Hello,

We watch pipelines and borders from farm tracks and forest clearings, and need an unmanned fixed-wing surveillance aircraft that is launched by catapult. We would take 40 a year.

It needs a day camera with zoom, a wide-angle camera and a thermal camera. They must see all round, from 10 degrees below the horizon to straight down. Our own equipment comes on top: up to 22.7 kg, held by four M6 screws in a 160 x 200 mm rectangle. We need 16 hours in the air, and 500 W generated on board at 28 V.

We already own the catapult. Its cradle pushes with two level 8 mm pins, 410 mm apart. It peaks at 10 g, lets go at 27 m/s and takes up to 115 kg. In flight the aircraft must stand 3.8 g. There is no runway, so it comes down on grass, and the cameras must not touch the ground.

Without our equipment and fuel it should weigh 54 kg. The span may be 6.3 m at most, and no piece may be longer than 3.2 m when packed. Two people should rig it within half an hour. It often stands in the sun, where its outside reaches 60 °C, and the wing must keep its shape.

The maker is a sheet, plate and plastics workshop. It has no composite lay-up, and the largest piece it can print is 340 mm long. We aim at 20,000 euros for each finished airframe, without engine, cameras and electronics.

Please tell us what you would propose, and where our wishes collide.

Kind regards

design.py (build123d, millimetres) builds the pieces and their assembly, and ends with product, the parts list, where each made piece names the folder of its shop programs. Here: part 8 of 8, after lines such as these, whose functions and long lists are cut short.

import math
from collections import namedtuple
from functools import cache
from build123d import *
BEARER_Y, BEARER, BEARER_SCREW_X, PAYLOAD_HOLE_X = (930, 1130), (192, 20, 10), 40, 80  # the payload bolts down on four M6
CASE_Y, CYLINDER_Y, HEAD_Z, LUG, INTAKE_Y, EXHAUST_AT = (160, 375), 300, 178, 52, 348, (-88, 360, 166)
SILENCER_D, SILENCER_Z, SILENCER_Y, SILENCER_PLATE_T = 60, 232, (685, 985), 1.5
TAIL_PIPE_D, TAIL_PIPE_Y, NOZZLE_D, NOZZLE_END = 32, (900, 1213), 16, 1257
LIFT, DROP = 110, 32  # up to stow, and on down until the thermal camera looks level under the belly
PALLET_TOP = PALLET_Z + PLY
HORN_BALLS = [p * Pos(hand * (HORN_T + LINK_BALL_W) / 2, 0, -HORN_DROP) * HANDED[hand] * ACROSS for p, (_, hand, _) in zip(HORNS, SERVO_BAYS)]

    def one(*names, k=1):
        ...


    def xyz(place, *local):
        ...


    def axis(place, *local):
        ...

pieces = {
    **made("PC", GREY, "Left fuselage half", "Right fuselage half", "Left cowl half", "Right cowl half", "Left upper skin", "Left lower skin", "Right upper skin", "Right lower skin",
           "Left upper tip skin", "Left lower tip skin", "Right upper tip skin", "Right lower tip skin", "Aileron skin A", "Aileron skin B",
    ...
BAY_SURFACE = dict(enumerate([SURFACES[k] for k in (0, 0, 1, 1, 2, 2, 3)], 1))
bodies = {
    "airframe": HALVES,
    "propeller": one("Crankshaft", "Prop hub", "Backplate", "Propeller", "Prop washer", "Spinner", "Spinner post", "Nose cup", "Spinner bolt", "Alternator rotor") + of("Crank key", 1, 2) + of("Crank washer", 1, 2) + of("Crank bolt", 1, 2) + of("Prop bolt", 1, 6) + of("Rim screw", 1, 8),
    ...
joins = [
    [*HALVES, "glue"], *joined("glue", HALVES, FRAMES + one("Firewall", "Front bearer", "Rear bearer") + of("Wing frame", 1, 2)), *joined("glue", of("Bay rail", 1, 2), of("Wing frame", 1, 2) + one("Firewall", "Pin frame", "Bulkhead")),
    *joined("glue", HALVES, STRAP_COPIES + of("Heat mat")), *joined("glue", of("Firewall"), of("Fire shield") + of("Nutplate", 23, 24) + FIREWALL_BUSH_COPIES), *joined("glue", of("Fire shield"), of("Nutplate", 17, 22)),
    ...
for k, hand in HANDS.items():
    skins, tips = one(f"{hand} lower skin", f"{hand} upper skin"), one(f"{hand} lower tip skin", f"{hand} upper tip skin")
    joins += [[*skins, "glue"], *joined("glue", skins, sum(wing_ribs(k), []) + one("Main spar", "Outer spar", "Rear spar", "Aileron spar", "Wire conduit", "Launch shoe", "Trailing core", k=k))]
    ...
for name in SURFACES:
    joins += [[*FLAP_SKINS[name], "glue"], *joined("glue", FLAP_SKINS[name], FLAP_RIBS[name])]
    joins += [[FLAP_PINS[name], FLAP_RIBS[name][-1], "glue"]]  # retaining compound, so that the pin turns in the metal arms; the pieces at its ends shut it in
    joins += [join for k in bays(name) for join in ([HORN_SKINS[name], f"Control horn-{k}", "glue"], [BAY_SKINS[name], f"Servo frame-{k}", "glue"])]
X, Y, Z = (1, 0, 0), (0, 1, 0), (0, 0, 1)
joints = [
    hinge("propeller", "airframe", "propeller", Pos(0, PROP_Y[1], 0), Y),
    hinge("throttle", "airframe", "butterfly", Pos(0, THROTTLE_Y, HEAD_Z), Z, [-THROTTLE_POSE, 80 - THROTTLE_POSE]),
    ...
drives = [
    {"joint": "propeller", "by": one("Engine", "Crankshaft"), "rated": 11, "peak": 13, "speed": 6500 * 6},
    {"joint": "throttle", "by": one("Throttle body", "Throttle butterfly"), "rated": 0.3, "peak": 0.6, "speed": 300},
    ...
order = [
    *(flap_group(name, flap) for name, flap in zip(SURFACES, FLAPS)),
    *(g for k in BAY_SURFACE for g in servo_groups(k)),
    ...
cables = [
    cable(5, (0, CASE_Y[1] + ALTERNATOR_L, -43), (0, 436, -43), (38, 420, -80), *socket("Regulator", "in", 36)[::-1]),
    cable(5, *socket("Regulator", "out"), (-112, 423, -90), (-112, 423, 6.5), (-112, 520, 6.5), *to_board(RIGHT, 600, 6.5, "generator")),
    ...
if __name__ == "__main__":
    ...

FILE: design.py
    product = {
        "name": "Catapult-launched surveillance aircraft",
        "yearly": 40,
        "pieces": pieces,
        "bodies": bodies,
        "joins": joins,
        "joints": joints,
        "loops": [{"type": "ball", "between": [f"push rod {k}", BAY_SURFACE[k]], "at": xyz(place), "axis": axis(place, *Z)} for k, place in enumerate(HORN_BALLS, 1)],
        "couples": [{"follows": "lead screw", "drive": "lift", "ratio": -180, "between": one("Lead screw", "Lead nut"), "unit": True}],
        "stops": [{"joint": "lift", "at": -DROP, "between": one("Guide bush", "Stop sleeve")}, {"joint": "lift", "at": LIFT, "between": one("Guide bush", "Top frame")}],
        "drives": drives,
        # The payload is centred here. The aircraft then balances at 41 % of the mean chord full and 42 % dry (37 % without payload); it is neutral at about 48 %.
        "tools": [{"on": "Payload bearer-1", "at": xyz(Pos(0, sum(BEARER_Y) / 2, PALLET_TOP + BEARER[2])), "payload_kg": 22.7}],
        "balances": True,  # it flies, and has no undercarriage
        "cables": cables,
        "order": order,
        "show": [
            {"move": {"propeller": 720, "throttle": 40, "lift": LIFT, "elevator": -20}, "seconds": 1.5},
            {"move": {"propeller": 1440, "lift": -DROP, "elevator": 10, "left aileron": 18, "right aileron": 18, "rudder": 20}, "seconds": 1.5},
            {"move": {"propeller": 2160, "pan": 120, "tilt": 45, "left aileron": -18, "right aileron": -18, "rudder": -20}, "seconds": 1.5},
            {"move": {"propeller": 2880, "throttle": 0, "lift": 0, "pan": 0, "tilt": 0, "elevator": 0, "left aileron": 0, "right aileron": 0, "rudder": 0}, "seconds": 1.5},
        ],
        "spec": {"grams": 54000, "size": [5700, 2900, None], "volts": 28, "watts": 500,
                 "flows": [{"of": "exhaust gas", "bar": 0.1, "in": xyz(Pos(EXHAUST_AT), 0, 8), "out": xyz(Pos(0, NOZZLE_END - 4, SILENCER_Z)), "bore": 12}]},
    }
